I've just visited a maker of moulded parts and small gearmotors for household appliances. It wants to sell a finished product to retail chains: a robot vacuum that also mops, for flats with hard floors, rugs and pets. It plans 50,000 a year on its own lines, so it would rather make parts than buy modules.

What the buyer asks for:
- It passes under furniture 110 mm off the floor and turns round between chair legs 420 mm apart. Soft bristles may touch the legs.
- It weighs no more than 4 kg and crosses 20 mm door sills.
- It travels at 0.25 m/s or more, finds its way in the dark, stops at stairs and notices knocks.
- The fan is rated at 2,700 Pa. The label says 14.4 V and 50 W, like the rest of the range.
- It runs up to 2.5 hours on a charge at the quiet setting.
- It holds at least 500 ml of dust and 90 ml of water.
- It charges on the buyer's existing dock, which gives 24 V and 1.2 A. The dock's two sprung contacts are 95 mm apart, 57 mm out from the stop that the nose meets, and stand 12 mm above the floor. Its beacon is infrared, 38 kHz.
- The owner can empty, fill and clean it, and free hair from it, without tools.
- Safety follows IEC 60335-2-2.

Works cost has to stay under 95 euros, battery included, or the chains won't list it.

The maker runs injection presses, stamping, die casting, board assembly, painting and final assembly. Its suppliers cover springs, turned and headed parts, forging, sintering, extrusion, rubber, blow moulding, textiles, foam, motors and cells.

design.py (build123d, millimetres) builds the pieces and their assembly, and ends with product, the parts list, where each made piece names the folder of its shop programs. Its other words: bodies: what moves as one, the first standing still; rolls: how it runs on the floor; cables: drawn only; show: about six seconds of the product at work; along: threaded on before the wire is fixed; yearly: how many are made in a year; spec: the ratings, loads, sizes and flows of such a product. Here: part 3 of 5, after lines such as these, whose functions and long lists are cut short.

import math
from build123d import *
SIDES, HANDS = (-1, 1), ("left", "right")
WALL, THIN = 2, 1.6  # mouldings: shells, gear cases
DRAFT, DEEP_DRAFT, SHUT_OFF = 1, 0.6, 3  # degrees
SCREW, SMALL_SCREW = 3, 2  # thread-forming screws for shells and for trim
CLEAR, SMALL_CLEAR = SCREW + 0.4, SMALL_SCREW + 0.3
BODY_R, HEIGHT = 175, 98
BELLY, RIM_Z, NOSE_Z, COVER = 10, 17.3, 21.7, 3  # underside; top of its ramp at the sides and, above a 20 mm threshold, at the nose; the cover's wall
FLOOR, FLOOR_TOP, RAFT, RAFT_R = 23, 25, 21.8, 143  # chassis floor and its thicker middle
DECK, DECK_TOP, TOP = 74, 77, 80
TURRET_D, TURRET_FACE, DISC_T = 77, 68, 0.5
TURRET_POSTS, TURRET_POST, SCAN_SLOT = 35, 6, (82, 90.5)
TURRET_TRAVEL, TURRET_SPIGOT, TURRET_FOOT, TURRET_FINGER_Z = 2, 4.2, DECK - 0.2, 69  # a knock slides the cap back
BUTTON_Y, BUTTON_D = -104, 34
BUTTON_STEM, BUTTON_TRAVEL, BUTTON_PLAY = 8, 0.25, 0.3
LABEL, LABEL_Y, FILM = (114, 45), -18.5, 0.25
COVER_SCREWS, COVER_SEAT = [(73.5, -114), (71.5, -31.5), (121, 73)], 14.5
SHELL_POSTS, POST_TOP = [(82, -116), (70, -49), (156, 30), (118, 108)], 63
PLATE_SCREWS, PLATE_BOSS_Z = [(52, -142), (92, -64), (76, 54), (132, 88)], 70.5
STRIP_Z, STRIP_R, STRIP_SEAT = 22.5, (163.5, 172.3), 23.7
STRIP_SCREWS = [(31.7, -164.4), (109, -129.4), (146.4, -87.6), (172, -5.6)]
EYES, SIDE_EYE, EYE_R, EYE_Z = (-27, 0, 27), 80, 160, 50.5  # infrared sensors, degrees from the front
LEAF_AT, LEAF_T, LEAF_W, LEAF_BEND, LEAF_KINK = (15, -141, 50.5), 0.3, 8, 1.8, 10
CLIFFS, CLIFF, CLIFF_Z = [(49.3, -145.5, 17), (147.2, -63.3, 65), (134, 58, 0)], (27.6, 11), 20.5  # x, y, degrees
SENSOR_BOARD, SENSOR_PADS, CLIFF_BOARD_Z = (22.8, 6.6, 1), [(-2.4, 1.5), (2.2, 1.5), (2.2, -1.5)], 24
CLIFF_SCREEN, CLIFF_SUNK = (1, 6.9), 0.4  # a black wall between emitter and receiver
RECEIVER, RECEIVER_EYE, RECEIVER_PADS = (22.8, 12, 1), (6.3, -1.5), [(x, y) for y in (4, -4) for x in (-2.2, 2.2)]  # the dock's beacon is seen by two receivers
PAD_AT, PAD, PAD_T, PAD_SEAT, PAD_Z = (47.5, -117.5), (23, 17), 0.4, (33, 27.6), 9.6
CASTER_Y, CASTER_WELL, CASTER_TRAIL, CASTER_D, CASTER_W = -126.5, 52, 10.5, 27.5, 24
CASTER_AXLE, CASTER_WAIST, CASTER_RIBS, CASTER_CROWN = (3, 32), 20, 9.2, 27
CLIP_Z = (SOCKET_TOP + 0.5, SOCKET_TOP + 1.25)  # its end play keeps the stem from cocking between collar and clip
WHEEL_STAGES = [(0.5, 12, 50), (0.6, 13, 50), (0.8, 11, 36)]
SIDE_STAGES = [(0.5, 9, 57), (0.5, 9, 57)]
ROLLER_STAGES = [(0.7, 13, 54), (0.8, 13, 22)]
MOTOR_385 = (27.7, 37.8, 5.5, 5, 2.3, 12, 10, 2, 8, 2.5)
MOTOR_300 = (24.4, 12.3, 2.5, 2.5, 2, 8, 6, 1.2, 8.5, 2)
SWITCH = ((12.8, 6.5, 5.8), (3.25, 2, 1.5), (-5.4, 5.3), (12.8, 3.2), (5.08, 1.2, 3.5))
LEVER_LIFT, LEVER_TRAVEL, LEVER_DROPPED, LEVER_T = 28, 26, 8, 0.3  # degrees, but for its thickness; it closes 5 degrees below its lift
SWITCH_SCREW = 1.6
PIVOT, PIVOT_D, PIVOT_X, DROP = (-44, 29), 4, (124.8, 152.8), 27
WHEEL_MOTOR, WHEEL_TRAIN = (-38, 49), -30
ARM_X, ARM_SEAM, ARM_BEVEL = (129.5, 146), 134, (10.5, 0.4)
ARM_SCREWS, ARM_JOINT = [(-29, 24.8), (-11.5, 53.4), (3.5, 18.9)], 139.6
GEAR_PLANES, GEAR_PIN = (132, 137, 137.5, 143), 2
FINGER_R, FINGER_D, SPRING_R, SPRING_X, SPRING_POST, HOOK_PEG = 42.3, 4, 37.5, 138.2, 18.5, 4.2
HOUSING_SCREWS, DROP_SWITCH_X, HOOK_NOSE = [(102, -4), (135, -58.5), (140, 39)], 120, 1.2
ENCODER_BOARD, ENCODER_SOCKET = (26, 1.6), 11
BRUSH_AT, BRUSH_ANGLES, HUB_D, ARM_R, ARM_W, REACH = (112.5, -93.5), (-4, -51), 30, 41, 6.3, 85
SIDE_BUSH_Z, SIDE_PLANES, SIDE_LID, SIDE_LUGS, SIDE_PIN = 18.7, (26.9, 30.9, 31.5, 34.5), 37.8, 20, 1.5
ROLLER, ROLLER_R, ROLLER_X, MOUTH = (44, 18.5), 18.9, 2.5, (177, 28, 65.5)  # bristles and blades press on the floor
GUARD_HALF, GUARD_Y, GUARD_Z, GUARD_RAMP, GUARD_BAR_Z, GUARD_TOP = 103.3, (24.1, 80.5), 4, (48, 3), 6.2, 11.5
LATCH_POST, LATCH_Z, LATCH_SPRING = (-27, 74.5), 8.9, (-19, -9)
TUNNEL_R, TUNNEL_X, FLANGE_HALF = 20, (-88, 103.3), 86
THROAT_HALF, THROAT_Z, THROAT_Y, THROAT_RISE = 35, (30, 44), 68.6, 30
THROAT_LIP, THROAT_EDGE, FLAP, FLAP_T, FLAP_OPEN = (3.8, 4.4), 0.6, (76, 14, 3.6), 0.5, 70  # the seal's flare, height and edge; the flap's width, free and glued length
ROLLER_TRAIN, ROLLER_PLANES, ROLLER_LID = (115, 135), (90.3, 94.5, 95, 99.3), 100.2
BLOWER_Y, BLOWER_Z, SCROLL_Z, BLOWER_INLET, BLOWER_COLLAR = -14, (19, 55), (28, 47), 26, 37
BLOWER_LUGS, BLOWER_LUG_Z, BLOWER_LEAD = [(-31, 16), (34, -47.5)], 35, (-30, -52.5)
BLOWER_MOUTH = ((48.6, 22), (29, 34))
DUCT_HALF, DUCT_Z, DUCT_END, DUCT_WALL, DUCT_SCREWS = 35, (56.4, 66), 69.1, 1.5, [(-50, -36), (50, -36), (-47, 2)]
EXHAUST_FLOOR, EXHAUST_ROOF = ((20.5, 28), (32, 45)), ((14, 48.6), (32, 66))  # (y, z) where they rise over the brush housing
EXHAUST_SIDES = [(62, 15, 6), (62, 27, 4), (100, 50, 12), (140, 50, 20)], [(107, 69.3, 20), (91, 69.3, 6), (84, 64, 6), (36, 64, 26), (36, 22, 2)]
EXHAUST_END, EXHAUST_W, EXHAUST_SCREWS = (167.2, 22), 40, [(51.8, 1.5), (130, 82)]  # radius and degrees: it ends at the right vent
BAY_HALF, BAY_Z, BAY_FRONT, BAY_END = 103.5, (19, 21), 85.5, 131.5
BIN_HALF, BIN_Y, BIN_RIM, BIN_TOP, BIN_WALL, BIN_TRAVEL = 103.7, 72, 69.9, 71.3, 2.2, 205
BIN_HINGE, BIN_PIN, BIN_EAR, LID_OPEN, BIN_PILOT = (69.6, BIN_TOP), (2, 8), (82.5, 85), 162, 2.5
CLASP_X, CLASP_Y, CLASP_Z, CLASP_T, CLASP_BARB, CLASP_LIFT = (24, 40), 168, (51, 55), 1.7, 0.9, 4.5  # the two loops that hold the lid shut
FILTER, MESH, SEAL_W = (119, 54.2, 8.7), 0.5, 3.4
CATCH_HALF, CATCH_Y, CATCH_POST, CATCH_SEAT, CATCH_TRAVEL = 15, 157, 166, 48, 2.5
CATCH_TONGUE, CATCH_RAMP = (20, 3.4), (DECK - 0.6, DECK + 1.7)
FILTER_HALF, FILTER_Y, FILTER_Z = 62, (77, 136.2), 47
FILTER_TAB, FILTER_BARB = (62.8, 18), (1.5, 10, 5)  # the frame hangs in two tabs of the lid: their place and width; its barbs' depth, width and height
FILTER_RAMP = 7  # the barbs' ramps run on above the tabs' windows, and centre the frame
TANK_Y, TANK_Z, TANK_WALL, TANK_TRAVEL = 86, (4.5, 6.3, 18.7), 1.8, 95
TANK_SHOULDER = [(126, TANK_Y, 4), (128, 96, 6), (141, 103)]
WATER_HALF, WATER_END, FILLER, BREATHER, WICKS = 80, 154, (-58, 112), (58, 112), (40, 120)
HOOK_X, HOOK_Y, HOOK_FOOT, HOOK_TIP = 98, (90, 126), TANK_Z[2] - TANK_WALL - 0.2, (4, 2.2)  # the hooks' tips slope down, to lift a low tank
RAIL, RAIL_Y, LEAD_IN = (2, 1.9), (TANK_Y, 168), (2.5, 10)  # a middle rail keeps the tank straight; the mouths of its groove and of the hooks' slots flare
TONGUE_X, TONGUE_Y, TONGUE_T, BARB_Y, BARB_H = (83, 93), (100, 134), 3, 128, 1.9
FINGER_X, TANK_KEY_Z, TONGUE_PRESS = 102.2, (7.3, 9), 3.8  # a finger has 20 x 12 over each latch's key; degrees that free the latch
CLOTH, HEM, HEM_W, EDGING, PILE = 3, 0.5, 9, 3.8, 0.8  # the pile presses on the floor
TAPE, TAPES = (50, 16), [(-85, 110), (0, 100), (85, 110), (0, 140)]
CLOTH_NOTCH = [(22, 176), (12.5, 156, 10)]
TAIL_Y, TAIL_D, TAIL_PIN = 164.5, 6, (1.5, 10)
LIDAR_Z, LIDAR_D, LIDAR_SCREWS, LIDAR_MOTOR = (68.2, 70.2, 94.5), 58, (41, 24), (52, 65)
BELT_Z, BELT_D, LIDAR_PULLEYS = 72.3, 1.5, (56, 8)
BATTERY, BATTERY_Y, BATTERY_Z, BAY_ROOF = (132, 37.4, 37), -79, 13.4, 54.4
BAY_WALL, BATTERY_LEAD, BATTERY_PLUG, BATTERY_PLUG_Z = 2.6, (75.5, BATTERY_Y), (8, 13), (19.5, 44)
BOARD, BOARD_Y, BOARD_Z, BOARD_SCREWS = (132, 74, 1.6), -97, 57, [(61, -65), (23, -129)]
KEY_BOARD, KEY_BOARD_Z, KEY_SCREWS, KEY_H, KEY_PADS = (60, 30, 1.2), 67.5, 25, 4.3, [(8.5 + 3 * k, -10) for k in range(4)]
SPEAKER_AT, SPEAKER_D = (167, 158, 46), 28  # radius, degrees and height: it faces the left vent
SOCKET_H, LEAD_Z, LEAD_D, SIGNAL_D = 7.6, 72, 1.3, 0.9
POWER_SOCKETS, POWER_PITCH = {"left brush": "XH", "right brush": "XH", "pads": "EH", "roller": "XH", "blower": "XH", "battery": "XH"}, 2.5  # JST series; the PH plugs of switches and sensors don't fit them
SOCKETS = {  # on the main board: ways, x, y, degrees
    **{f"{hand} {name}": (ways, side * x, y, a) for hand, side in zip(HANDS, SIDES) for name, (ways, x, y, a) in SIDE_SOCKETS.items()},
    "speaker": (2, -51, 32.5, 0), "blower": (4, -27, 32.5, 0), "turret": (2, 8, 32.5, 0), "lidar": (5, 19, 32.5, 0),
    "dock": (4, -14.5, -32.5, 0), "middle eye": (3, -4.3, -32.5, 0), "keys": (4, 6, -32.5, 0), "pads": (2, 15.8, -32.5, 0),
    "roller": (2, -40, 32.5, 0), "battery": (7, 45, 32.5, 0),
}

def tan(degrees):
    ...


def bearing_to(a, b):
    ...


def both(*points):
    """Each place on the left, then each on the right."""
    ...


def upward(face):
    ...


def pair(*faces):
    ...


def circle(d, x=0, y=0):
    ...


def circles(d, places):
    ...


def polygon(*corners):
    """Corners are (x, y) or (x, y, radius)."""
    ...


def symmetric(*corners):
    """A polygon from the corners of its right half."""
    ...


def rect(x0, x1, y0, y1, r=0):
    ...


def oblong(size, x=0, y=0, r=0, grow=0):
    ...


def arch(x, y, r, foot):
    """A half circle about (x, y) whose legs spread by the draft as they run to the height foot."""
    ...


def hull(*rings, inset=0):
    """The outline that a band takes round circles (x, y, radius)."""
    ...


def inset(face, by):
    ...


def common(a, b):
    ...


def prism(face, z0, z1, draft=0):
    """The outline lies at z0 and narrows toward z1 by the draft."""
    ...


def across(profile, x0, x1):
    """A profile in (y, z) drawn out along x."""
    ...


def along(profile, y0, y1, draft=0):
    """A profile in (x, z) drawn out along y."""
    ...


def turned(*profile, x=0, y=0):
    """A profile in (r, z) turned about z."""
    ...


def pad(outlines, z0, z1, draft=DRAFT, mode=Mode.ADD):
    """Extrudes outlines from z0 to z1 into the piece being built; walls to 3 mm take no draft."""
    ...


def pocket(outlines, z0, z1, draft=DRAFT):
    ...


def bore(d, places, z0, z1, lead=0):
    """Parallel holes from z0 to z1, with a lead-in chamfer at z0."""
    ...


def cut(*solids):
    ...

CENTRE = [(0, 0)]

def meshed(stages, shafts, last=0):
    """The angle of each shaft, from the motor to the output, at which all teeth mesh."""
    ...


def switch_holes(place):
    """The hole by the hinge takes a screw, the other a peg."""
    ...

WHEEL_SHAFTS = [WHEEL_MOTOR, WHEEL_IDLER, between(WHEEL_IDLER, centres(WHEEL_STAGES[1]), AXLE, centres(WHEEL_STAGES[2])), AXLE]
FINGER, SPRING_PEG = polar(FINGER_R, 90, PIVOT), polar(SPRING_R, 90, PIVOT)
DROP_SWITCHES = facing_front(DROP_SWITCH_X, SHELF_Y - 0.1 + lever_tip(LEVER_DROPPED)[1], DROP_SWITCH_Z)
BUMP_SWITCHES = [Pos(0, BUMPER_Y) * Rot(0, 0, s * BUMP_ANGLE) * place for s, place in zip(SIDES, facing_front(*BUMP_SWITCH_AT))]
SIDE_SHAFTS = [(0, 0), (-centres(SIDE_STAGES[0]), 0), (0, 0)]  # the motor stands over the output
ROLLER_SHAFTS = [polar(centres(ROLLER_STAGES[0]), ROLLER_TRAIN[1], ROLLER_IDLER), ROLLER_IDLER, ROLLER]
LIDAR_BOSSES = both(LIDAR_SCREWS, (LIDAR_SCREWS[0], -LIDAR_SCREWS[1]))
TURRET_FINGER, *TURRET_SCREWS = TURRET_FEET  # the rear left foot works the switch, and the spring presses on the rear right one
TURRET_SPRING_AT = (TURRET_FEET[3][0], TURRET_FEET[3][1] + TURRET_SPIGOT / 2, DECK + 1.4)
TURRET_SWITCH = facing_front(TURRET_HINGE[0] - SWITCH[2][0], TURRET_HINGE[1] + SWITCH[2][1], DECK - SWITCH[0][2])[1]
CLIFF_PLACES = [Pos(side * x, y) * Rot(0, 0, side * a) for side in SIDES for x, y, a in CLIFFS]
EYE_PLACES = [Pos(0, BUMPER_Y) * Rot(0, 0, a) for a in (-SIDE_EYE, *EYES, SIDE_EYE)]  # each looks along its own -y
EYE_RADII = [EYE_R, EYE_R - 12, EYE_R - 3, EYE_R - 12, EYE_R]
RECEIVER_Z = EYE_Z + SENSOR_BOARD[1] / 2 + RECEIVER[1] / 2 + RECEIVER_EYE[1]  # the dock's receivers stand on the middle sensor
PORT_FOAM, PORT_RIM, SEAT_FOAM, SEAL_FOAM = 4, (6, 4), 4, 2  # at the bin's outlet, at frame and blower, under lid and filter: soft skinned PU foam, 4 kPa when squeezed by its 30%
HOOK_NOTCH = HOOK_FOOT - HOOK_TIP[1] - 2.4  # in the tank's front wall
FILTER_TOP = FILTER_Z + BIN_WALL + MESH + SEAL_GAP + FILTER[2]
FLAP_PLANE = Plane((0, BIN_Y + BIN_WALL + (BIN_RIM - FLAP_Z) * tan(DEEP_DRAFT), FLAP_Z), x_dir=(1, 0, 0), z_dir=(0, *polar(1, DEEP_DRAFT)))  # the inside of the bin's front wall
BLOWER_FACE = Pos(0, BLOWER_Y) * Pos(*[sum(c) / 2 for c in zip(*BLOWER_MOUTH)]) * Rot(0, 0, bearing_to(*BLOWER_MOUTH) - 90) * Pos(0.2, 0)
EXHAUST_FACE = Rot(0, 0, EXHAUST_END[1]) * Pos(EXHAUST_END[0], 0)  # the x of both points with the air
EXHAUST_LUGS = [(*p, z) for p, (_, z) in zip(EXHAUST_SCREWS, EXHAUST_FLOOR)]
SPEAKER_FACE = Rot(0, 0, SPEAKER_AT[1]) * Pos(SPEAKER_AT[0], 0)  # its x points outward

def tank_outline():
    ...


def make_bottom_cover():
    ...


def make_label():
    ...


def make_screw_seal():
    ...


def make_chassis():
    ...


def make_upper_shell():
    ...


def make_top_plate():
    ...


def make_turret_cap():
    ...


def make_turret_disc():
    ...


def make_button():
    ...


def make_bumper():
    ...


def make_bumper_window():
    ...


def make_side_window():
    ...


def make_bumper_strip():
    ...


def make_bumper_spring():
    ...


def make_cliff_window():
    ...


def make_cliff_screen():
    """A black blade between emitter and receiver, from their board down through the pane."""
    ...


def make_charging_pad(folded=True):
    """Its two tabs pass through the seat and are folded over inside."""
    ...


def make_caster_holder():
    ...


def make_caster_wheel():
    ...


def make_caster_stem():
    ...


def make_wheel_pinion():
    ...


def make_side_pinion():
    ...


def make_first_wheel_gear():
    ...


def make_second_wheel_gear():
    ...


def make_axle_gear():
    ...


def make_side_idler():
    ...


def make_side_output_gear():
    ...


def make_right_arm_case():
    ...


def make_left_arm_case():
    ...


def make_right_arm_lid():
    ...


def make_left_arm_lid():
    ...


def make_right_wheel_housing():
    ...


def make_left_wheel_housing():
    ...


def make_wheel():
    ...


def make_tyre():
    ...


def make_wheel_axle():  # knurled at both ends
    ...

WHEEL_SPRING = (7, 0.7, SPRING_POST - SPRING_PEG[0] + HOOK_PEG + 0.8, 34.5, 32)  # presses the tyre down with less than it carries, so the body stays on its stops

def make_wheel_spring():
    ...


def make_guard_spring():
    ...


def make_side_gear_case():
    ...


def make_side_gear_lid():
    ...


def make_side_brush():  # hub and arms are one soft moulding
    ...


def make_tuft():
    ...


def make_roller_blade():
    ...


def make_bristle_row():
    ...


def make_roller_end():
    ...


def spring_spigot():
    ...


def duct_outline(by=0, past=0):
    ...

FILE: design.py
def make_air_duct():
    z0, z1 = DUCT_Z
    with BuildPart() as duct:
        pad([duct_outline(), *[hull((x, y, 4.2), (x * 0.6, y * 0.8, 7)) for x, y in DUCT_SCREWS]], z0, z0 + DUCT_WALL)
        pad(duct_outline(), z0 + DUCT_WALL, z1)
        pad(rect(-DUCT_HALF - 3, DUCT_HALF + 3, DUCT_END - 1.7, DUCT_END), z0 + DUCT_WALL, z1, DEEP_DRAFT)
        pad(rect(-DUCT_HALF - 3, DUCT_HALF + 3, DUCT_END - 1.7, DUCT_END), z0 + DUCT_WALL, z0 - 2.5, DEEP_DRAFT)
        pocket(duct_outline(DUCT_WALL + 0.1, 1), z1, z0 + DUCT_WALL)
        pad(spring_spigot(), z0, z0 - 3)
        bore(BLOWER_INLET + 1, [(0, BLOWER_Y)], z0, z1)
        bore(CLEAR, DUCT_SCREWS, z0, z1)
    return duct.part


def make_duct_lid():
    z = DUCT_Z[1]
    with BuildPart() as lid:
        pad(duct_outline(0.1, -0.1), z, z + DUCT_WALL)
        pad(rect(-DUCT_HALF - 3, DUCT_HALF + 3, DUCT_END - 1.7, DUCT_END - 0.1), z, z + 4, DEEP_DRAFT)
        pad(common(duct_outline(DUCT_WALL + 0.25) - duct_outline(DUCT_WALL + 1.35, 1), rect(-50, 50, -60, 20)), z, z - 1)
    return lid.part


def make_throat_gasket():
    """A thin lip of soft rubber that the suction holds on the bin, and that lets the brush housing float."""
    flare, high = THROAT_LIP
    ring = lambda grow, z: Pos(0, 0, z) * oblong((2 * THROAT_HALF - 1, THROAT_Z[1] - THROAT_Z[0] - 1), r=1.5 + grow, grow=grow).outer_wire()
    with BuildPart() as gasket:
        add(Solid.make_loft([ring(2.3, 0), ring(2.9 + flare, high - THROAT_EDGE), ring(2.5 + flare, high)], ruled=True))
        cut(Solid.make_loft([ring(1.9, 0.9), ring(2.2 + flare, high)], ruled=True))
        pocket(Face(ring(0, 0)), 0, 1)
    return gasket.part


def make_outlet_gasket():
    half, high, (side, rim) = DUCT_HALF - DUCT_WALL, (DUCT_Z[1] - DUCT_Z[0] - 3) / 2, PORT_RIM
    with BuildPart() as gasket:
        pad(rect(-half - side, half + side, -high - rim, high + rim, 4) - rect(-half, half, -high, high, 1.5), 0, PORT_FOAM, 0)
    return gasket.part


def make_inlet_gasket():
    with BuildPart() as gasket:
        pad(circle(BLOWER_COLLAR) - circle(BLOWER_INLET + 1), 0, SEAL_FOAM)
    return gasket.part


def make_blower_mount():
    with BuildPart() as mount:
        pad(circle(63) - circle(53), 0, SEAT_FOAM, 0)
    return mount.part


def exhaust_plan():
    """The way from the blower's mouth, behind the right wheel, to the vent."""
    mouth, end = [[tuple((face * Pos(0, s * wide / 2)).position)[:2] for s in SIDES] for face, wide in ((BLOWER_FACE, math.dist(*BLOWER_MOUTH)), (EXHAUST_FACE, EXHAUST_W))]
    return polygon(mouth[0], *EXHAUST_SIDES[0], *end, *EXHAUST_SIDES[1], mouth[1])


def above(ramp, by=0):
    """What lies above the exhaust duct's floor or roof, or above a surface that far over it."""
    (y0, z0), (y1, z1) = ramp
    back = by * tan(bearing_to(*ramp) / 2)
    return across(polygon((-40, z0 + by), (y0 - back, z0 + by), (y1 - back, z1 + by), (120, z1 + by), (120, 100), (-40, 100)), 0, 200)


def make_exhaust_duct():
    (_, low), (_, high) = EXHAUST_FLOOR[0], EXHAUST_ROOF[1]
    ports = [BLOWER_FACE * rect(-1, 3.5, -9.7, 7.6), EXHAUST_FACE * rect(-3, 1, 4 - EXHAUST_W / 2, EXHAUST_W / 2 - 3)]
    with BuildPart() as duct:
        add(prism(exhaust_plan(), low, high, DEEP_DRAFT) & above(EXHAUST_FLOOR) - above(EXHAUST_ROOF, -THIN))
        for (x, y, z), root in zip(EXHAUST_LUGS, ((53, 14), (131, 72))):
            pad(hull((x, y, 3.6), (*root, 3)), z, z + THIN)
        cut(*[prism(face, high, low, DEEP_DRAFT) & above(EXHAUST_FLOOR, THIN) for face in (inset(exhaust_plan(), 1.8), *ports)])
        bore(CLEAR, EXHAUST_SCREWS, low, high)
    return duct.part


def make_exhaust_lid():
    with BuildPart() as lid:
        pad(inset(exhaust_plan(), 0.45), EXHAUST_FLOOR[0][1], DECK, 0)
        add(above(EXHAUST_ROOF, -THIN) - above(EXHAUST_ROOF), mode=Mode.INTERSECT)
    return lid.part


def make_exhaust_foam():  # open-celled; it lies behind the vent's slots, and is vacuumed through them
    with BuildPart() as foam:
        pad(oblong((EXHAUST_W, EXHAUST_ROOF[1][1] - EXHAUST_FLOOR[1][1]), r=1), 0, 4, 0)
    return foam.part


def make_battery_pad():
    with BuildPart() as foam:
        pad(oblong((60, 16), r=2), 0, 2)
    return foam.part


# Bin
def bin_outline(by=0):
    face = common(rect(-BIN_HALF + by, BIN_HALF - by, BIN_Y + by, 200, 1), circle(2 * (BODY_R - by)))[0]
    return upward(face.fillet_2d(5 - by, face.vertices().group_by(Axis.Y)[-1]))


def bin_plan(by=0):
    """The outline, with a flat for each of the lid's clasps."""
    return (bin_outline(by) - pair(rect(CLASP_X[0] - by, BIN_HALF, CLASP_Y - by, 200, 0.5 + by / 2))).faces()[0]


def bin_room(by=BIN_WALL):
    return (bin_plan(by) - rect(-CATCH_HALF - 0.5 - by, CATCH_HALF + 0.5 + by, CATCH_Y - 0.5 - by, 200, 1.5 + by / 2)).faces()[0]


def catch_channel():
    return prism(rect(-CATCH_HALF - 0.5, CATCH_HALF + 0.5, CATCH_Y - 0.5, 200, 1.5), BIN_RIM, BAY_Z[1] + BIN_WALL, DEEP_DRAFT)


def bin_ports():
    windows = [rect(-THROAT_HALF, THROAT_HALF, THROAT_Z[0] + 1, THROAT_Z[1] - 1, 2), rect(-DUCT_HALF + DUCT_WALL, DUCT_HALF - DUCT_WALL, DUCT_Z[0] + 2, DUCT_Z[1] - 0.5, 1.5)]
    return [along(w, BIN_Y - 5, BIN_Y + 3) for w in windows]


def make_bin():
    floor, (y, z) = BAY_Z[1] + BIN_WALL, BIN_HINGE
    with BuildPart() as box:
        pad(bin_plan(), BIN_RIM, BAY_Z[1], DEEP_DRAFT)
        pad(pair(rect(CLASP_X[0] + 4.2, CLASP_X[1] - 4.2, CLASP_Y - 1, CLASP_Y + CLASP_BARB + 0.35)), BIN_RIM, CLASP_Z[1] + 0.1, DEEP_DRAFT)  # the clasps catch under these
        horn = y - WALL / math.sin(math.radians(LID_OPEN)) - 2
        pad(pair(rect(*BIN_EAR, horn, horn + 2)), BIN_RIM, z)  # the open lid lies on these
        gusset = polygon((horn, BIN_RIM), (horn + 0.1, BIN_RIM - 1.5), (BIN_Y + 1, BIN_RIM - 9), (BIN_Y + 1, BIN_RIM))
        add([across(face, s * BIN_EAR[0], s * BIN_EAR[1]) & prism(rect(s * BIN_EAR[0], s * BIN_EAR[1], 50, 80), BIN_RIM, to, DEEP_DRAFT)
             for s in SIDES for face, to in ((arch(y, z, 2.07, BIN_RIM), DECK), (gusset, 60))])
        pocket(bin_room(), BIN_RIM, floor, DEEP_DRAFT)
        cut(catch_channel(), *bin_ports(), across(circle(BIN_PIN[0] + 0.25, y, z), -110, 110))
        pad(circle(7, 0, CATCH_POST), floor, CATCH_SEAT + WALL, DEEP_DRAFT)
        pocket(circle(4, 0, CATCH_POST), BAY_Z[1], CATCH_SEAT - 12)
        bore(BIN_PILOT, [(0, CATCH_POST)], CATCH_SEAT + WALL, CATCH_SEAT - 7)
    return box.part


def flap_outline():
    """Its own y points down from the upper edge of the inlet."""
    return rect(-FLAP[0] / 2, FLAP[0] / 2, -FLAP[2], FLAP[1], 1.5)


def make_inlet_flap():
    """The air lifts it; without air it lies on the wall and keeps the dirt in."""
    with BuildPart() as flap:
        add(FLAP_PLANE * prism(flap_outline(), 0, FLAP_T))
    return flap.part


def filter_windows():
    (_, wide, high), y = FILTER_BARB, sum(FILTER_Y) / 2
    return [across(rect(y - wide / 2 - 0.3, y + wide / 2 + 0.3, FILTER_Z, FILTER_Z + high + 0.5), s * (FILTER_TAB[0] - 0.5), s * 150) for s in SIDES]


def clasp_windows():
    return pair(rect(CLASP_X[0] + 3.7, CLASP_X[1] - 3.7, CLASP_Y, 200))


def make_bin_lid():
    z0, z1, (x0, x1), y = BIN_TOP, BIN_TOP + WALL, CLASP_X, CLASP_Y + 0.1
    clasps, knuckle = pair(rect(x0 + 0.5, x1 - 0.5, y, y + CLASP_T)), (BIN_EAR[0] - 8, BIN_EAR[0] - 0.25)
    with BuildPart() as lid:
        pad([bin_plan(0.1) - rect(-CATCH_HALF - 0.6, CATCH_HALF + 0.6, CATCH_Y + 0.55, 200, 1.5), *pair(rect(x0 + 0.5, x1 - 0.5, y - 1, y + CLASP_T))], z0, z1)  # its edge backs the catch's tongue
        pad(clasps, z0, CLASP_Z[0], DEEP_DRAFT)
        pocket(clasp_windows(), z1, CLASP_Z[1], DEEP_DRAFT)
        cut(across(polygon((y, CLASP_Z[0]), (y + 0.8, CLASP_Z[0]), (y, CLASP_Z[0] + 2)), -50, 50))  # lead-in
        add([across(circle(2 * WALL, *BIN_HINGE), s * knuckle[0], s * knuckle[1]) for s in SIDES])
        pad(pair(rect(*knuckle, BIN_HINGE[0], BIN_Y + 1)), z0, z1)
        pad(pair(oblong((1.6, 40), FILTER_HALF - 4.2, sum(FILTER_Y) / 2)), z0, FILTER_TOP)  # press the filter on its gasket
        pad(pair(oblong((2.2, FILTER_TAB[1]), FILTER_TAB[0] + 0.85, sum(FILTER_Y) / 2)), z0, FILTER_Z - 2.5, DEEP_DRAFT)  # fingers spread these to take the filter out
        cut(*filter_windows())
        cut(*[across(circle(BIN_PIN[0] - 0.04, *BIN_HINGE), s * knuckle[1], s * (knuckle[0] + 1.3)) for s in SIDES])
    return lid.part


def filter_tray():
    (y0, y1), x = FILTER_Y, FILTER_HALF
    return symmetric((x, y0), (x, y1, 2.5))


def make_lid_gasket():
    """Seals the bin's rim, and parts the clean side of the filter from the dust."""
    (_, y1), x = FILTER_Y, FILTER_HALF + 0.4
    round_the_filter = rect(-x, x, BIN_Y + 1, y1 + 0.6, 2.5) - rect(SEAL_W - x, x - SEAL_W, BIN_Y, y1 + 0.6 - SEAL_W, 0.5)
    with BuildPart() as gasket:
        pad([bin_room(0.1) - bin_room(SEAL_W + 0.1), round_the_filter], 0, SEAL_FOAM)
    return gasket.part


def make_filter_frame():
    (y0, y1), floor, tray, (deep, wide, _) = FILTER_Y, FILTER_Z + BIN_WALL, filter_tray(), FILTER_BARB
    barb = polygon((FILTER_HALF - 1, FILTER_Z), (FILTER_TAB[0] + deep, FILTER_Z), (FILTER_TAB[0] + deep, floor), (FILTER_HALF - 0.2, FILTER_Z + FILTER_RAMP), (FILTER_HALF - 1, FILTER_Z + FILTER_RAMP))
    with BuildPart() as frame:
        pad(tray, FILTER_Z, floor)
        pad(tray - inset(tray, BIN_WALL), floor, BIN_RIM, DEEP_DRAFT)
        pocket(rect(-FILTER_HALF + 4.5, FILTER_HALF - 4.5, y0 - 1, y0 + 3), BIN_RIM, DUCT_Z[0] + 1.5)
        pocket([oblong((25, y1 - y0 - 12), k * 28.5, (y0 + y1) / 2, 2) for k in (-1.5, -0.5, 0.5, 1.5)], FILTER_Z, floor)
        add([along(face, (y0 + y1 - wide) / 2, (y0 + y1 + wide) / 2) for face in pair(barb)])
    return frame.part


def make_frame_gasket():
    """Between the filter frame and the bin's front wall, round the outlet."""
    high, sill = BIN_RIM - FILTER_Z, DUCT_Z[0] + 1.5 - FILTER_Z
    with BuildPart() as gasket:
        pad(rect(-FILTER_HALF, FILTER_HALF, 0, high, 0.5) - rect(-FILTER_HALF + 4.5, FILTER_HALF - 4.5, sill, 2 * high, 1), 0, SEAT_FOAM, 0)
    return gasket.part


def make_filter_mesh():
    with BuildPart() as mesh:
        pad(oblong(FILTER, r=1), 0, MESH)
    return mesh.part


def make_filter_gasket():
    with BuildPart() as gasket:
        pad(oblong(FILTER, r=1) - oblong(FILTER, r=0.5, grow=-SEAL_W), 0, SEAL_FOAM)
    return gasket.part


def make_fine_filter():
    pleats, half = 24, FILTER[0] / 2 - 2
    fold = [(half * (k / pleats - 1), 0.6 + k % 2 * (FILTER[2] - 2.6)) for k in range(2 * pleats + 1)]
    with BuildPart() as pack:
        pad(oblong(FILTER, r=1) - oblong(FILTER, grow=-2.4), 0, FILTER[2], 0)
        add(along(polygon(*fold, *[(x, z + 1.4) for x, z in fold[::-1]]), -FILTER[1] / 2 + 1, FILTER[1] / 2 - 1))
    return pack.part


def make_bin_catch():
    face = common(rect(-CATCH_HALF + 0.3, CATCH_HALF - 0.3, CATCH_Y + 0.3, 200, 1.5), circle(2 * BODY_R - 1.6))[0]
    foot, ledge, y = BAY_Z[1] + BIN_WALL + CATCH_TRAVEL, CATCH_SEAT + 7, CATCH_Y + 0.6
    half, thick, (low, high) = CATCH_TONGUE[0] / 2, CATCH_TONGUE[1], CATCH_RAMP
    with BuildPart() as catch:
        pad(face, foot, ledge, DEEP_DRAFT)
        pad(rect(-half, half, y, y + thick), ledge, high, DEEP_DRAFT)
        pad(common(inset(face, 0.35), circle(2 * BODY_R) - circle(2 * BODY_R - 5.8)), ledge, ledge + 3)  # a finger hooks behind this and draws the bin out
        cut(across(polygon((y, low - 0.2), (y + thick - 0.6, high + 0.2), (y, high + 0.2)), -half - 1, half + 1))  # its ramp begins below the deck
        pocket(inset(face, 1.6), foot, CATCH_SEAT, DEEP_DRAFT)
        pocket(pair(rect(6.8, CATCH_HALF - 2.4, CATCH_Y + 2.4, BODY_R - 3.8)), CATCH_SEAT, ledge - WALL)
        pocket(circle(9.8, 0, CATCH_POST), ledge, CATCH_SEAT + WALL)
        bore(6.9, [(0, CATCH_POST)], CATCH_SEAT, ledge)
    return catch.part


# Tank and mop
def water_outline():
    return rect(-WATER_HALF, WATER_HALF, TANK_Y + TANK_WALL, WATER_END, 3)


def tongue_slits():
    """Round each latch, and wider behind it for a finger."""
    (x0, x1), (y0, y1), wide = TONGUE_X, TONGUE_Y, FINGER_X
    return pair(polygon((x0 - 1.2, y0), (x0, y0), (x0, y1), (x1, y1), (x1, y0), (x1 + 1.2, y0), (x1 + 1.2, y1 + 1.2), (wide, y1 + 1.2), (wide, 180), (x0 - 1.2, 180)))


def tank_key():
    return rect(TONGUE_X[0] + 0.2, TONGUE_X[1] - 0.2, TONGUE_Y[1] - 1, 180)


def flared(x0, x1, end, left=LEAD_IN[0], right=LEAD_IN[0]):
    """A slot whose mouth widens toward the tank's front."""
    y0, y1, y2 = TANK_Y - 1, TANK_Y + TANK_WALL + 0.5, TANK_Y + LEAD_IN[1]
    return polygon((x0 - left, y0), (x1 + right, y0), (x1 + right, y1), (x1, y2), (x1, end), (x0, end), (x0, y2), (x0 - left, y1))


def hook_slots():
    return pair(flared(HOOK_X - 0.3, HOOK_X + 2.3, HOOK_Y[1], 2, 3.6))

def make_tank():
    _, z0, z1 = TANK_Z
    (x0, x1), end, under = TONGUE_X, TONGUE_Y[1], z1 - TANK_WALL
    with BuildPart() as tank:
        pad(tank_outline(), z0, z1)
        pocket([*(inset(tank_outline(), TANK_WALL) - oblong((2 * WATER_HALF + 2.6, 200), 0, WATER_END - 98.7, 4.3)).faces(), water_outline()], z0, under)
        pad(pair(rect(x0 - 0.6, x1 + 0.6, TANK_Y + 1, end + 1)), under, z1 - TONGUE_T)  # the latches are thicker than the roof
        pocket(tongue_slits(), z1, z0 - 1, DEEP_DRAFT)
        leg = across(polygon((end - 1.9, under), (end + 0.05, under), (end + 0.35, TANK_KEY_Z[0]), (end - 1.55, TANK_KEY_Z[0])), -x1, x1)
        add([leg & prism(face, under, z0, DEEP_DRAFT) for face in pair(rect(x0 + 0.1, x1 - 0.1, end - 5, end + 5))])
        pad(pair(*common(tank_key(), circle(2 * BODY_R - 0.6))), *TANK_KEY_Z)
        add([across(polygon((BARB_Y - 5.5, z1), (BARB_Y, z1), (BARB_Y, z1 + BARB_H), (BARB_Y - 1, z1 + BARB_H)), s * (x0 + 1.5), s * (x1 - 1.5)) for s in SIDES])
        groove = flared(-RAIL[0] / 2 - 0.3, RAIL[0] / 2 + 0.3, 2 * BODY_R)
        pad(common(inset(groove, -TANK_WALL), inset(tank_outline(), 1)), under, under - TANK_WALL)
        pocket(groove, z1, under)
        pocket(hook_slots(), z1, HOOK_NOTCH, DEEP_DRAFT)
        cut(across(polygon((TANK_Y, z1 - 1.5), (TANK_Y + LEAD_IN[0], z1), (TANK_Y, z1)), -BODY_R, BODY_R))  # leads a high tank under the bay's floor
        recess = [(*FILLER, 8.8), (FILLER[0] + 16, FILLER[1], 5)]
        pad(hull(*recess, inset=-1.7), under, under - 2)
        pocket(hull(*recess), z1, z1 - 1.8)
        bore(10, [FILLER], z1 - 1.8, z0, 0.4)
        bore(1, [BREATHER], z1, under)  # lets air in as the water seeps out
    return tank.part


def cloth_notch(grow=0):
    return symmetric(*[(c[0] + grow, c[1] - grow, *c[2:]) for c in CLOTH_NOTCH[::-1]], (CLOTH_NOTCH[0][0] + 8, 190))


def make_tank_floor():
    z0, z1, _ = TANK_Z
    r, z = TAIL_PIN[0] / 2, TAIL_D / 2 + 0.1
    tail = common(cloth_notch(-1), circle(2 * BODY_R - 1))[0]
    with BuildPart() as floor:
        pad(tank_outline() - pair(rect(TONGUE_X[0] - 0.5, FINGER_X - 0.5, TONGUE_Y[1] - 3, 180)), z0, z1)  # the latches' keys go down here
        pad(tail, z0, z - 1.5)
        pocket(inset(tail, 1.6) - oblong((TAIL_PIN[1] + 4, 11), 0, TAIL_Y), z1, z)
        pad(inset(water_outline(), 0.15) - inset(water_outline(), 1.35), z1, z1 + 1.2)  # locates the shell for welding
        pad(circles(12.6, both(WICKS)), z1, z1 + 1.5)
        pocket([oblong((14, 2), *p) for p in both(WICKS)], z1 + 1.5, z1)  # the last water reaches the plugs through these slits
        bore(9 - 0.08, both(WICKS), z0, z1 + 1.5, 0.3)
        pocket(oblong((TAIL_D + 0.2, TAIL_D + 1.2), 0, TAIL_Y, 0.5), z1, 0)
        cut(across(arch(TAIL_Y, z, r + 0.02, 0), -TAIL_PIN[1] / 2 - 0.2, TAIL_PIN[1] / 2 + 0.2))
        lips = [polygon((TAIL_Y + s * (r - 0.1), z - 0.45), (TAIL_Y + s * (r + 0.3), z - 0.1), (TAIL_Y + s * (r + 0.3), z - 1.5)) for s in SIDES]
        add([across(lip, s * (TAIL_D / 2 + 0.3), s * (TAIL_D / 2 + 1.2)) for lip in lips for s in SIDES])  # the pin clicks in past these
    return floor.part


def make_tail_roller():
    half = TAIL_D / 2 - 0.2
    with BuildPart() as roller:
        with BuildSketch(Plane.XZ):
            with BuildLine():
                ThreePointArc((TAIL_D / 2 - 0.8, -half), (TAIL_D / 2, 0), (TAIL_D / 2 - 0.8, half))
                Polyline((TAIL_D / 2 - 0.8, half), (0, half), (0, -half), (TAIL_D / 2 - 0.8, -half))
            make_face()
        revolve(axis=Axis.Z)
        bore(TAIL_PIN[0] + 0.15, CENTRE, -half, half)
    return roller.part


def make_filler_plug():
    with BuildPart() as plug:
        pad(hull((0, 0, 8.5), (12, 0, 3.5)), 0, 1.5)  # flange and pull tab
        add(turned((0, 0), (5.3, 0), (5.3, -2), (5.6, -2.3), (5.6, -2.7), (4.6, -4), (3.2, -4), (3, -0.3), (0, -0.3)))  # its bead catches inside the tank
    return plug.part


def cloth_outline():
    face = (inset(tank_outline(), -0.5) - cloth_notch()).faces()[0]
    return upward(face.fillet_2d(7, face.vertices().group_by(Axis.Y)[-1]))


def make_cloth():
    with BuildPart() as cloth:
        pad(cloth_outline(), 0, CLOTH)
    return cloth.part


def make_cloth_pile():
    with BuildPart() as pile:
        pad(inset(cloth_outline(), EDGING + 0.2) - oblong((2 * TANK_SHOULDER[0][0], 2 * HEM_W), 0, TANK_Y), 0, PILE)
    return pile.part


def make_cloth_hem():
    with BuildPart() as hem:
        pad(oblong((2 * TANK_SHOULDER[0][0] - 9, HEM_W), r=0.5), 0, HEM)
    return hem.part


def make_cloth_edging():
    with BuildPart() as edging:
        pad(cloth_outline() - inset(cloth_outline(), EDGING) - oblong((2 * TANK_SHOULDER[0][0] - 8.6, 2 * HEM_W), 0, TANK_Y), 0, HEM)
    return edging.part


# Boards, bare
def main_board_outline():
    return symmetric((BOARD[0] / 2, -BOARD[1] / 2, 8), (BOARD[0] / 2, BOARD[1] / 2, 2))


def make_main_board():
    with BuildPart() as board:
        pad(main_board_outline(), 0, BOARD[2])
        bore(2.2, [(x, y - BOARD_Y) for x, y in both(*BOARD_SCREWS)], 0, BOARD[2])
    return board.part


def make_key_board():
    with BuildPart() as board:
        pad(oblong(KEY_BOARD, r=2), 0, KEY_BOARD[2])
        bore(2.2, both((KEY_SCREWS, 0)), 0, KEY_BOARD[2])
    return board.part


def make_sensor_board():
    with BuildPart() as board:
        pad(oblong(SENSOR_BOARD), 0, SENSOR_BOARD[2])
    return board.part


def make_dock_receiver():
    with BuildPart() as board:
        pad(oblong(RECEIVER), 0, RECEIVER[2])
    return board.part


MOTOR_TAB = round(0.33 * MOTOR_385[0], 1)


def make_encoder_board():
    with BuildPart() as board:
        pad(hull((0, 0, ENCODER_BOARD[0] / 2), *both((6.5, ENCODER_SOCKET + 1.5, 3))) - circle(4), 0, ENCODER_BOARD[1])
        bore(3, both((MOTOR_TAB, 0)), 0, ENCODER_BOARD[1])
    return board.part


# Bought parts
def make_screw(d, length, machine=False):
    """A pan head screw with a cross recess: thread-forming, or ISO 7045."""
    head, high, point = (d, 0.82 * d, (0.38 * d, 0.12 * d)) if machine else (0.95 * d, 0.83 * d, (0.1 * d, 0.8 * d))
    with BuildPart() as screw:
        add(turned((0, -length), (point[0], -length), (d / 2, point[1] - length), (d / 2, 0), (head, 0), (head, 0.56 * high), (0.66 * head, high), (0, high)))
        pocket(oblong((0.95 * d, 0.22 * d)) + oblong((0.22 * d, 0.95 * d)), high, 0.4 * high)
    return screw.part


def make_ring(outer, inner, width):
    with BuildPart() as ring:
        pad(circle(outer) - circle(inner), 0, width, 0)
    return ring.part


def make_bearing(inner, outer, width):
    race = inner + 0.32 * (outer - inner)
    return make_ring(race, inner, width), make_ring(outer, race + 0.1, width)


def make_pin(d, length):
    with BuildPart() as pin:
        Cylinder(d / 2, length, align=(Align.CENTER, Align.CENTER, Align.MIN))
        chamfer(pin.edges().filter_by(GeomType.CIRCLE), d / 10)
    return pin.part


def make_grooved_pin(d, length):
    with BuildPart() as pin:
        add(turned((0, -length), (0.38 * d, -length), (d / 2, 0.6 - length), (d / 2, 0), (1.75, 0), (1.1, 0.95), (0, 1.2)))
    return pin.part


def make_e_clip():
    with BuildPart() as clip:
        pad(circle(9) - circle(4) - polygon((-1.7, 0), (1.7, 0), (2.2, 5), (-2.2, 5)), 0, 0.7)
    return clip.part


def make_motor(sizes):
    can, length, cap, tabs, shaft, _, boss, boss_h, screws, thread = sizes
    with BuildPart() as motor:
        pad(circle(can), 0, cap - length, 0)
        fillet(motor.edges().group_by(Axis.Z)[-1], 0.9)
        pad(circle(can - 1), cap - length, -length, 0)
        pad(circle(boss), boss_h, -length - tabs / 2, 0)
        pad(pair(oblong((0.4, can / 10), 0.33 * can)), -length, -length - tabs, 0)  # terminals
        bore(shaft + 0.04, CENTRE, boss_h, -length - tabs)
        bore(thread, both((screws, 0)), 0, -3)
    return motor.part


def make_motor_shaft(sizes, behind=0):
    with BuildPart() as shaft:
        pad(circle(sizes[4]), -sizes[1] - sizes[3] / 2 - behind, sizes[5], 0)
        chamfer(shaft.edges().filter_by(GeomType.CIRCLE), 0.2)
    return shaft.part


def make_switch():
    (length, high, thick), (holes, hole, below), hinge_at, (_, wide), (tabs, tab_w, tab_l) = SWITCH
    with BuildPart() as case:
        pad(rect(-length / 2, length / 2, -below, high - below, 0.4), -thick / 2, thick / 2, 0)
        pad([oblong((0.5, tab_l), k * tabs, -below - tab_l / 2) for k in (-1, 0, 1)], -tab_w / 2, tab_w / 2, 0)  # terminals
        pad(oblong((2, 2), *hinge_at), -thick / 2, thick / 2, 0)  # the lever's ears
        pocket(oblong((2.4, 2.4), *hinge_at), -wide / 2 - 0.1, wide / 2 + 0.1, 0)
        bore(hole, both((holes, 0)), -thick / 2, thick / 2)
        bore(0.86, [hinge_at], -thick / 2, thick / 2)
    return case.part


def make_switch_lever():
    thick, hinge_at, (reach, wide) = SWITCH[0][2], *SWITCH[2:4]
    with BuildPart() as lever:
        pad(Pos(*hinge_at) * Rot(0, 0, LEVER_LIFT) * (circle(1.2) + rect(0, reach, -LEVER_T / 2, LEVER_T / 2)), -wide / 2, wide / 2, 0)
        pad(circle(0.8, *hinge_at), -thick / 2, thick / 2, 0)
    return lever.part


def make_key_switch():
    with BuildPart() as body:
        pad(oblong((6, 6)), 0, 3.5, 0)
        pad([oblong((9, 0.7), 0, s * 2.25) for s in SIDES], 0, 0.3)
        bore(3.7, CENTRE, 3.5, 2.7 - BUTTON_TRAVEL)
    return body.part


def make_key_plunger():
    with BuildPart() as plunger:
        pad(circle(3.5), 2.7, KEY_H)
    return plunger.part


def make_socket(ways):
    """A JST PH header, 2 mm pitch, with its keyed plug."""
    with BuildPart() as socket:
        pad(oblong((2 * ways + 1.9, 4.5)), 0, 6, 0)
        pad(oblong((2 * ways + 1.8, 3.6)), 6, SOCKET_H)
        pocket(oblong((2 * ways - 1, 1), 0, 2.25), 6, 1.5, 0)
    return socket.part


def make_power_socket(ways):
    """A JST XH header with its keyed plug."""
    span = POWER_PITCH * (ways - 1)
    with BuildPart() as socket:
        pad(oblong((span + 4.9, 5.75)), 0, 7, 0)
        pad(oblong((span + 4.8, 4.1)), 7, 9.8)
        pocket(oblong((span + 2, 2.6)), 9.8, SOCKET_H)
        pocket(oblong((span + 1, 1), 0, 2.875), 7, 2.5, 0)
    return socket.part


def make_pads_socket():
    """A JST EH header with its keyed plug."""
    span = POWER_PITCH * (SOCKETS["pads"][0] - 1)
    with BuildPart() as socket:
        pad(oblong((span + 5, 3.8)), 0, 6, 0)
        pad(oblong((span + 4.5, 3.8)), 6, 8.1)
        pocket(oblong((span + 2, 2.2)), 8.1, SOCKET_H)
        pocket(oblong((span + 1, 1), 0, 1.9), 6, 2.5, 0)
    return socket.part


def make_battery_plug():
    (w, h), (z0, z1) = BATTERY_PLUG, BATTERY_PLUG_Z
    barb = polygon((h / 2, RAFT), (h / 2 + 0.6, RAFT), (h / 2, RAFT - 2))
    with BuildPart() as plug:
        pad(oblong((w, h), r=0.4), z0, z1, 0)
        pad(oblong((w - 3, h + 5)), FLOOR_TOP, FLOOR_TOP + 1.5)  # the ears that hold its socket in the panel
        add([across(face, -1.5, 1.5) for face in pair(barb)])
    return plug.part


def make_speaker():
    r = SPEAKER_D / 2
    with BuildPart() as speaker:
        add(turned((r - 2, 0), (r, 0), (r, 1.1), (r - 2.6, 3.1), (6.75, 3.1), (6.75, 5), (0, 5), (0, 0.8), (4.8, 2), (r - 2, 0.6)))
    return speaker.part


def make_battery():
    with BuildPart() as pack:
        add(across(oblong(BATTERY[1:], 0, BATTERY[2] / 2, 9.3), -BATTERY[0] / 2, BATTERY[0] / 2))
        chamfer(pack.faces().sort_by(Axis.X)[0].edges() + pack.faces().sort_by(Axis.X)[-1].edges(), 1.2)
    return pack.part


def make_blower():
    (z0, z1), (low, high), r = SCROLL_Z, BLOWER_Z, 41.3
    horn = polygon((20, -8), (43.3, -8), *BLOWER_MOUTH)
    with BuildPart() as blower:
        add(turned((0, z0), (r, z0, 8.5), (r, z1, 8.5), (30, z1), (BLOWER_COLLAR / 2, high - 3.5), (BLOWER_COLLAR / 2, high), (0, high), x=2, y=-1.7) - prism(circle(70), high - 4, high))
        pad(circle(BLOWER_COLLAR), z1, high, 0)
        pad(horn, z0 + 1.5, z1, 0)
        pad([hull((x, y - BLOWER_Y, 3.6), (x * 0.8, (y - BLOWER_Y) * 0.8, 7)) for x, y in BLOWER_LUGS], BLOWER_LUG_Z, BLOWER_LUG_Z + 2.4)
        pad(circle(48), z0, low + 4, 0)
        pad([oblong((34, 30), r=6), oblong((12, 8), 0, -18)], low + 4, low + 2.4)  # its driver board
        pad([circle(8), oblong((12, 7), 0, -17)], low + 2.4, low)
        cut(turned((0, z0 + 1.6), (r - 1.6, z0 + 1.6, 7), (r - 1.6, z1 - 1.6, 7), (0, z1 - 1.6), x=2, y=-1.7))
        pocket(polygon((24, 0), (42.8, -1), (47.4, 24), (30, 34.5)), z0 + 3, z1 - 1.5, 0)
        bore(BLOWER_INLET, CENTRE, high, z0 + 5)
        bore(3.04, CENTRE, low + 1, z0 + 2)
        bore(CLEAR, [(x, y - BLOWER_Y) for x, y in BLOWER_LUGS], BLOWER_LUG_Z, BLOWER_LUG_Z + 3)
    return blower.part


def make_impeller():
    z = SCROLL_Z[0] + 2
    with BuildPart() as impeller:
        pad(circle(62), z, z + 1.2)
        pad(circle(3), BLOWER_Z[0] + 1.2, z, 0)
        add(turned((0, z), (9, z), (3, z + 7), (0, z + 7)))
        with PolarLocations(0, 9):
            pad(polygon((13, 0), (22, 7), (25, 17.5), (23.8, 17.8), (21, 7.8), (12.4, 1)), z + 1.2, z + 12, 0)
    return impeller.part


def make_lidar_base():
    z0, z1, _ = LIDAR_Z
    x, seat = LIDAR_MOTOR
    with BuildPart() as base:
        pad([hull((0, 0, LIDAR_D / 2 + 2), (x, 0, 14)), *[hull((*p, 3), (p[0] * 0.6, p[1] * 0.6, 6)) for p in LIDAR_BOSSES]], z0, z1)
        pad(circle(26, x), seat, z0, 0)
        pad(circle(28), z1, z1 + 2)
        pad(circle(25), z1 + 2, z1 + 9, 0)  # carries the 6805 bearing and the coil that feeds the head
        bore(13, [(x, 0)], z1, seat + 1.5)
        bore(MOTOR_300[6] + 0.1, [(x, 0)], seat, z1)
        bore(14, CENTRE, z1 + 9, z1)
        bore(SMALL_CLEAR, LIDAR_BOSSES, z0, z1)
    return base.part


def belt_groove(d):
    return Pos(0, 0, BELT_Z) * Solid.make_torus(d / 2, BELT_D / 2 + 0.02)


def make_lidar_head():
    _, z1, top = LIDAR_Z
    r, eye = LIDAR_D / 2, sum(SCAN_SLOT) / 2
    with BuildPart() as head:
        add(turned((18.5, z1 + 0.6), (r - 0.6, z1 + 0.6), (r - 0.6, DECK + 1), (r, DECK + 1), (r - 0.5, top, 2), (0, top), (0, z1 + 10), (16.5, z1 + 10), (16.5, z1 + 9), (18.5, z1 + 9)))
        cut(belt_groove(LIDAR_PULLEYS[0]), along(circle(6, -12, eye), -r, 9 - r), along(circle(8.4, 11, eye), -r, 9 - r))  # laser and camera
    return head.part


def make_lidar_pulley():
    with BuildPart() as pulley:
        pad(circle(LIDAR_PULLEYS[1] + 1), BELT_Z - 1.4, BELT_Z + 1.3)
        pad(circle(MOTOR_300[4]), LIDAR_MOTOR[1] - MOTOR_300[1], BELT_Z, 0)
        cut(belt_groove(LIDAR_PULLEYS[1]))
    return pulley.part


def make_lidar_belt():
    with BuildPart() as belt:
        path = hull((0, 0, LIDAR_PULLEYS[0] / 2), (LIDAR_MOTOR[0], 0, LIDAR_PULLEYS[1] / 2)).outer_wire()
        with BuildSketch(Plane(path @ 0, z_dir=path % 0)):
            Circle(BELT_D / 2)
        sweep(path=path)
    return belt.part


def make_tape():
    with BuildPart() as tape:
        pad(oblong(TAPE, r=2), 0, 0.5)
    return tape.part


def make_wick():
    with BuildPart() as wick:
        add(turned((0, -1.3), (3, -1.3), (3, -0.5), (5.5, -0.5), (5.5, 0), (4.5, 0), (4.5, 3.35), (4.85, 3.35), (4.2, 4.7), (0, 4.7)))  # its tip presses into the cloth
    return wick.part


# Places
OVER = Rot(180, 0, 0)
BACKWARD = Rot(-90, 0, 0)  # turns a piece's z to the rear


def from_above(places, z):
    return [Pos(*p[:2], z) for p in places]


def from_below(places, z):
    return [Pos(*p[:2], z) * OVER for p in places]


def sideways(side, x, place, angle=0):
    """At x from the middle and at a place in (y, z), with the piece's z pointing outward."""
    return Plane((side * x, *place), x_dir=(0, 1, 0), z_dir=(side, 0, 0)).location * Rot(0, 0, side * angle)


def each_side(x, *places, angle=0):
    return [sideways(side, x, p, angle) for side in SIDES for p in places]


def switch_screws(switches):
    return [Pos(*switch_holes(place)[0], place.position.Z + SWITCH[0][2] / 2) for place in switches]


def socket_place(name):
    _, x, y, angle = SOCKETS[name]
    return Pos(x, BOARD_Y + y, BOARD_Z + BOARD[2]) * Rot(0, 0, angle)


def socket_places(ways):
    return [socket_place(name) for name, socket in SOCKETS.items() if socket[0] == ways and name not in POWER_SOCKETS]


WHEEL_ANGLES, ROLLER_ANGLES = meshed(WHEEL_STAGES, WHEEL_SHAFTS), meshed(ROLLER_STAGES, ROLLER_SHAFTS)
SIDE_MODULES = [Pos(*p) * Rot(0, 0, a) for p, a in zip(both(BRUSH_AT), (180, 0))]
SIDE_ANGLES = [meshed(SIDE_STAGES, SIDE_SHAFTS, a - turn) for a, turn in zip(BRUSH_ANGLES, (180, 0))]
BRUSH_PLACES = [Pos(*p) * Rot(0, 0, a) for p, a in zip(both(BRUSH_AT), BRUSH_ANGLES)]
WHEEL_MOTORS = each_side(ARM_X[0], WHEEL_MOTOR, angle=WHEEL_TRAIN + 90)
SIDE_MOTORS = [place * Pos(0, 0, SIDE_LID + THIN) * OVER * Rot(0, 0, 90) for place in SIDE_MODULES]
ROLLER_MOTOR = sideways(-1, -TUNNEL_X[0], ROLLER_SHAFTS[0], ROLLER_TRAIN[1] + 90)
ROLLER_PLACE = sideways(1, ROLLER_X, ROLLER)
KEYS = [(0, BUTTON_Y + s * BUTTON_STEM) for s in SIDES]
MOTOR_END = -MOTOR_385[1] - MOTOR_385[3] / 2
ENCODERS = [place * Pos(0, 0, MOTOR_END) * OVER * Rot(0, 0, a) for place, a in zip(WHEEL_MOTORS, (0, 180))]
ENCODER_SOCKETS = [place * Pos(0, ENCODER_SOCKET, ENCODER_BOARD[1]) for place in ENCODERS]
CLIFF_BOARDS = [place * Pos(0, 0, CLIFF_BOARD_Z + SENSOR_BOARD[2]) * OVER for place in CLIFF_PLACES]
EYE_BOARDS = [place * Pos(0, SENSOR_BOARD[2] / 2 - r, EYE_Z) * Rot(90, 0, 0) for place, r in zip(EYE_PLACES, EYE_RADII)]
RECEIVER_BOARD = Pos(0, 0, RECEIVER_Z - RECEIVER_EYE[1] - EYE_Z) * EYE_BOARDS[2]
EXHAUST_FOAM = EXHAUST_FACE * Pos(-0.29, 0, (EXHAUST_FLOOR[1][1] + EXHAUST_ROOF[1][1]) / 2) * Rot(0, -DEEP_DRAFT, 0) * Plane.YZ.location
SPEAKER_PLACE = SPEAKER_FACE * Pos(-4 * tan(DEEP_DRAFT), 0, SPEAKER_AT[2]) * Rot(0, DEEP_DRAFT - 90, 0)
SPRING_Y = [(SPRING_PEG[0] + SPRING_POST + s * WHEEL_SPRING[2]) / 2 for s in SIDES]
GUARD_SPRING_AT = (LATCH_POST[1], GUARD_TOP - 1.6)
BIN_FLOOR, FILTER_AT = BAY_Z[1] + BIN_WALL, (0, sum(FILTER_Y) / 2, FILTER_Z + BIN_WALL)
CASTER_AT, TAIL_AT = (CASTER_Y + CASTER_TRAIL, CASTER_D / 2), (TAIL_Y, TAIL_D / 2 + 0.1)

if __name__ == "__main__":
    screw = {size: make_screw(*size) for size in ((SCREW, 8), (SCREW, 10), (SMALL_SCREW, 6), (SMALL_SCREW, 8), (SMALL_SCREW, 10), (SWITCH_SCREW, 10))}
    short_screw, long_screw, trim_screw = screw[SCREW, 8], screw[SCREW, 10], screw[SMALL_SCREW, 6]
    m2_screw, m2_5_screw = make_screw(2, 4, machine=True), make_screw(2.5, 4, machine=True)
    axle_bearing, drive_bearing, idle_bearing, lidar_bearing = make_bearing(6, 13, 5), make_bearing(8, 16, 5), make_bearing(3, 7, 3), make_bearing(25, 37, 7)
    big_motor, flat_motor, flat_shaft = make_motor(MOTOR_385), make_motor(MOTOR_300), make_motor_shaft(MOTOR_300)
    switch, switch_lever, key_switch, key_plunger = make_switch(), make_switch_lever(), make_key_switch(), make_key_plunger()
    button, side_window, leaf, cliff_window, contact, sensor_board = make_button(), make_side_window(), make_bumper_spring(), make_cliff_window(), make_charging_pad(), make_sensor_board()
    wheel_shaft, encoder_board, wheel_pinion, gear_pin = make_motor_shaft(MOTOR_385, 5.5), make_encoder_board(), make_wheel_pinion(), make_pin(GEAR_PIN, 14)
    first_gear, second_gear, axle_gear, axle, wheel, tyre = make_first_wheel_gear(), make_second_wheel_gear(), make_axle_gear(), make_wheel_axle(), make_wheel(), make_tyre()
    side_case, side_lid, side_pinion, side_idler, side_gear = make_side_gear_case(), make_side_gear_lid(), make_side_pinion(), make_side_idler(), make_side_output_gear()
    brush, tuft, blade, bristles, roller_end, tape = make_side_brush(), make_tuft(), make_roller_blade(), make_bristle_row(), make_roller_end(), make_tape()

    assembly = Compound(children=[
        Pos() * make_chassis(),  # Chassis-1
        Pos() * make_bottom_cover(),  # Bottom cover-1
        *[place * long_screw for place in from_below(both(*COVER_SCREWS), COVER_SEAT)],  # Cover screw
        Pos(0, LABEL_Y, BELLY) * make_label(),  # Label-1
        Pos(*COVER_SCREWS[1], COVER_SEAT - 0.83 * SCREW - FILM) * make_screw_seal(),  # Screw seal-1
        Pos() * make_upper_shell(),  # Upper shell-1
        *[place * long_screw for place in from_below(both(*SHELL_POSTS), POST_TOP - WALL)],  # Shell screw
        Pos() * make_top_plate(),  # Top plate-1
        *[place * trim_screw for place in from_below(both(*PLATE_SCREWS), PLATE_BOSS_Z - THIN)],  # Plate screw
        Pos() * make_turret_cap(),  # Turret cap-1
        Pos(0, 0, HEIGHT - DISC_T) * make_turret_disc(),  # Turret disc-1
        *[place * make_ring(6, 2.7, 0.5) for place in from_below(TURRET_SCREWS, TURRET_FOOT)],  # Turret washer
        *[place * screw[SMALL_SCREW, 10] for place in from_below(TURRET_SCREWS, TURRET_FOOT - 0.5)],  # Turret screw
        Pos(*TURRET_SPRING_AT) * BACKWARD * make_guard_spring(),  # Turret spring-1
        TURRET_SWITCH * switch,  # Turret switch-1
        TURRET_SWITCH * switch_lever,  # Turret lever-1
        *[Pos(0, BUTTON_Y) * Rot(0, 0, a) * button for a in (180, 0)],  # Button
        Pos(0, BUTTON_Y, KEY_BOARD_Z) * make_key_board(),  # Key board-1
        *[place * trim_screw for place in from_below(both((KEY_SCREWS, BUTTON_Y)), KEY_BOARD_Z)],  # Key board screw

        *[place * key_switch for place in from_above(KEYS, KEY_BOARD_Z + KEY_BOARD[2])],  # Key switch
        *[place * key_plunger for place in from_above(KEYS, KEY_BOARD_Z + KEY_BOARD[2])],  # Key plunger

        Pos() * make_bumper(),  # Bumper-1
        EYE_PLACES[2] * make_bumper_window(),  # Bumper window-1
        *[place * side_window for place in (EYE_PLACES[0], EYE_PLACES[-1])],  # Side window
        Pos() * make_bumper_strip(),  # Bumper strip-1
        *[place * trim_screw for place in from_below(both(*STRIP_SCREWS), STRIP_SEAT)],  # Strip screw
        Pos(-LEAF_AT[0], LEAF_AT[1], LEAF_AT[2] + LEAF_T) * Rot(0, 180, 0) * leaf,  # Bumper spring-1
        Pos(*LEAF_AT) * leaf,  # Bumper spring-2
        *[place * trim_screw for place in from_above(both(LEAF_AT), LEAF_AT[2] + LEAF_T)],  # Spring screw
        *[place * switch for place in BUMP_SWITCHES],  # Bump switch
        *[place * switch_lever for place in BUMP_SWITCHES],  # Bump lever
        *[place * screw[SWITCH_SCREW, 10] for place in switch_screws(BUMP_SWITCHES)],  # Bump switch screw
        *[place * cliff_window for place in CLIFF_PLACES],  # Cliff window
        *[place * sideways(1, -CLIFF_SCREEN[0] / 2, (0, (CLIFF_Z + CLIFF_SUNK + CLIFF_BOARD_Z) / 2)) * make_cliff_screen() for place in CLIFF_PLACES],  # Cliff screen
        *[place * sensor_board for place in CLIFF_BOARDS],  # Cliff sensor
        *[place * sensor_board for place in EYE_BOARDS],  # Obstacle sensor
        RECEIVER_BOARD * make_dock_receiver(),  # Dock receiver-1
        *[place * contact for place in from_above(both(PAD_AT), PAD_Z)],  # Charging pad

        Pos(0, CASTER_Y) * make_caster_holder(),  # Caster holder-1
        Pos(0, CASTER_Y) * make_caster_stem(),  # Caster stem-1
        Pos(0, CASTER_Y, CLIP_Z[0] + 0.02) * make_e_clip(),  # Caster clip-1
        sideways(1, 0, CASTER_AT) * make_caster_wheel(),  # Caster wheel-1
        sideways(1, -CASTER_AXLE[1] / 2, CASTER_AT) * make_pin(*CASTER_AXLE),  # Caster axle-1

        Pos() * make_left_wheel_housing(),  # Left wheel housing-1
        Pos() * make_right_wheel_housing(),  # Right wheel housing-1
        *[place * short_screw for place in from_above(both(*HOUSING_SCREWS), FLOOR_TOP + WALL)],  # Housing screw
        *[place * make_pin(PIVOT_D, PIVOT_X[1] - PIVOT_X[0]) for place in each_side(PIVOT_X[0], PIVOT)],  # Pivot pin
        *[Pos(s * SPRING_X, SPRING_Y[0], SPRING_PEG[1]) * BACKWARD * Rot(0, 0, 90) * make_wheel_spring() for s in SIDES],  # Wheel spring
        *[place * switch for place in DROP_SWITCHES],  # Drop switch
        *[place * switch_lever for place in DROP_SWITCHES],  # Drop lever
        *[place * screw[SWITCH_SCREW, 10] for place in switch_screws(DROP_SWITCHES)],  # Drop switch screw
        Plane.YZ.location * make_left_arm_case(),  # Left arm case-1
        Plane.YZ.location * make_right_arm_case(),  # Right arm case-1
        Plane.YZ.location * make_left_arm_lid(),  # Left arm lid-1
        Plane.YZ.location * make_right_arm_lid(),  # Right arm lid-1
        *[place * screw[SMALL_SCREW, 10] for place in each_side(ARM_JOINT + THIN, *ARM_SCREWS)],  # Arm screw
        *[place * big_motor for place in WHEEL_MOTORS],  # Wheel motor
        *[place * wheel_shaft for place in WHEEL_MOTORS],  # Wheel motor shaft
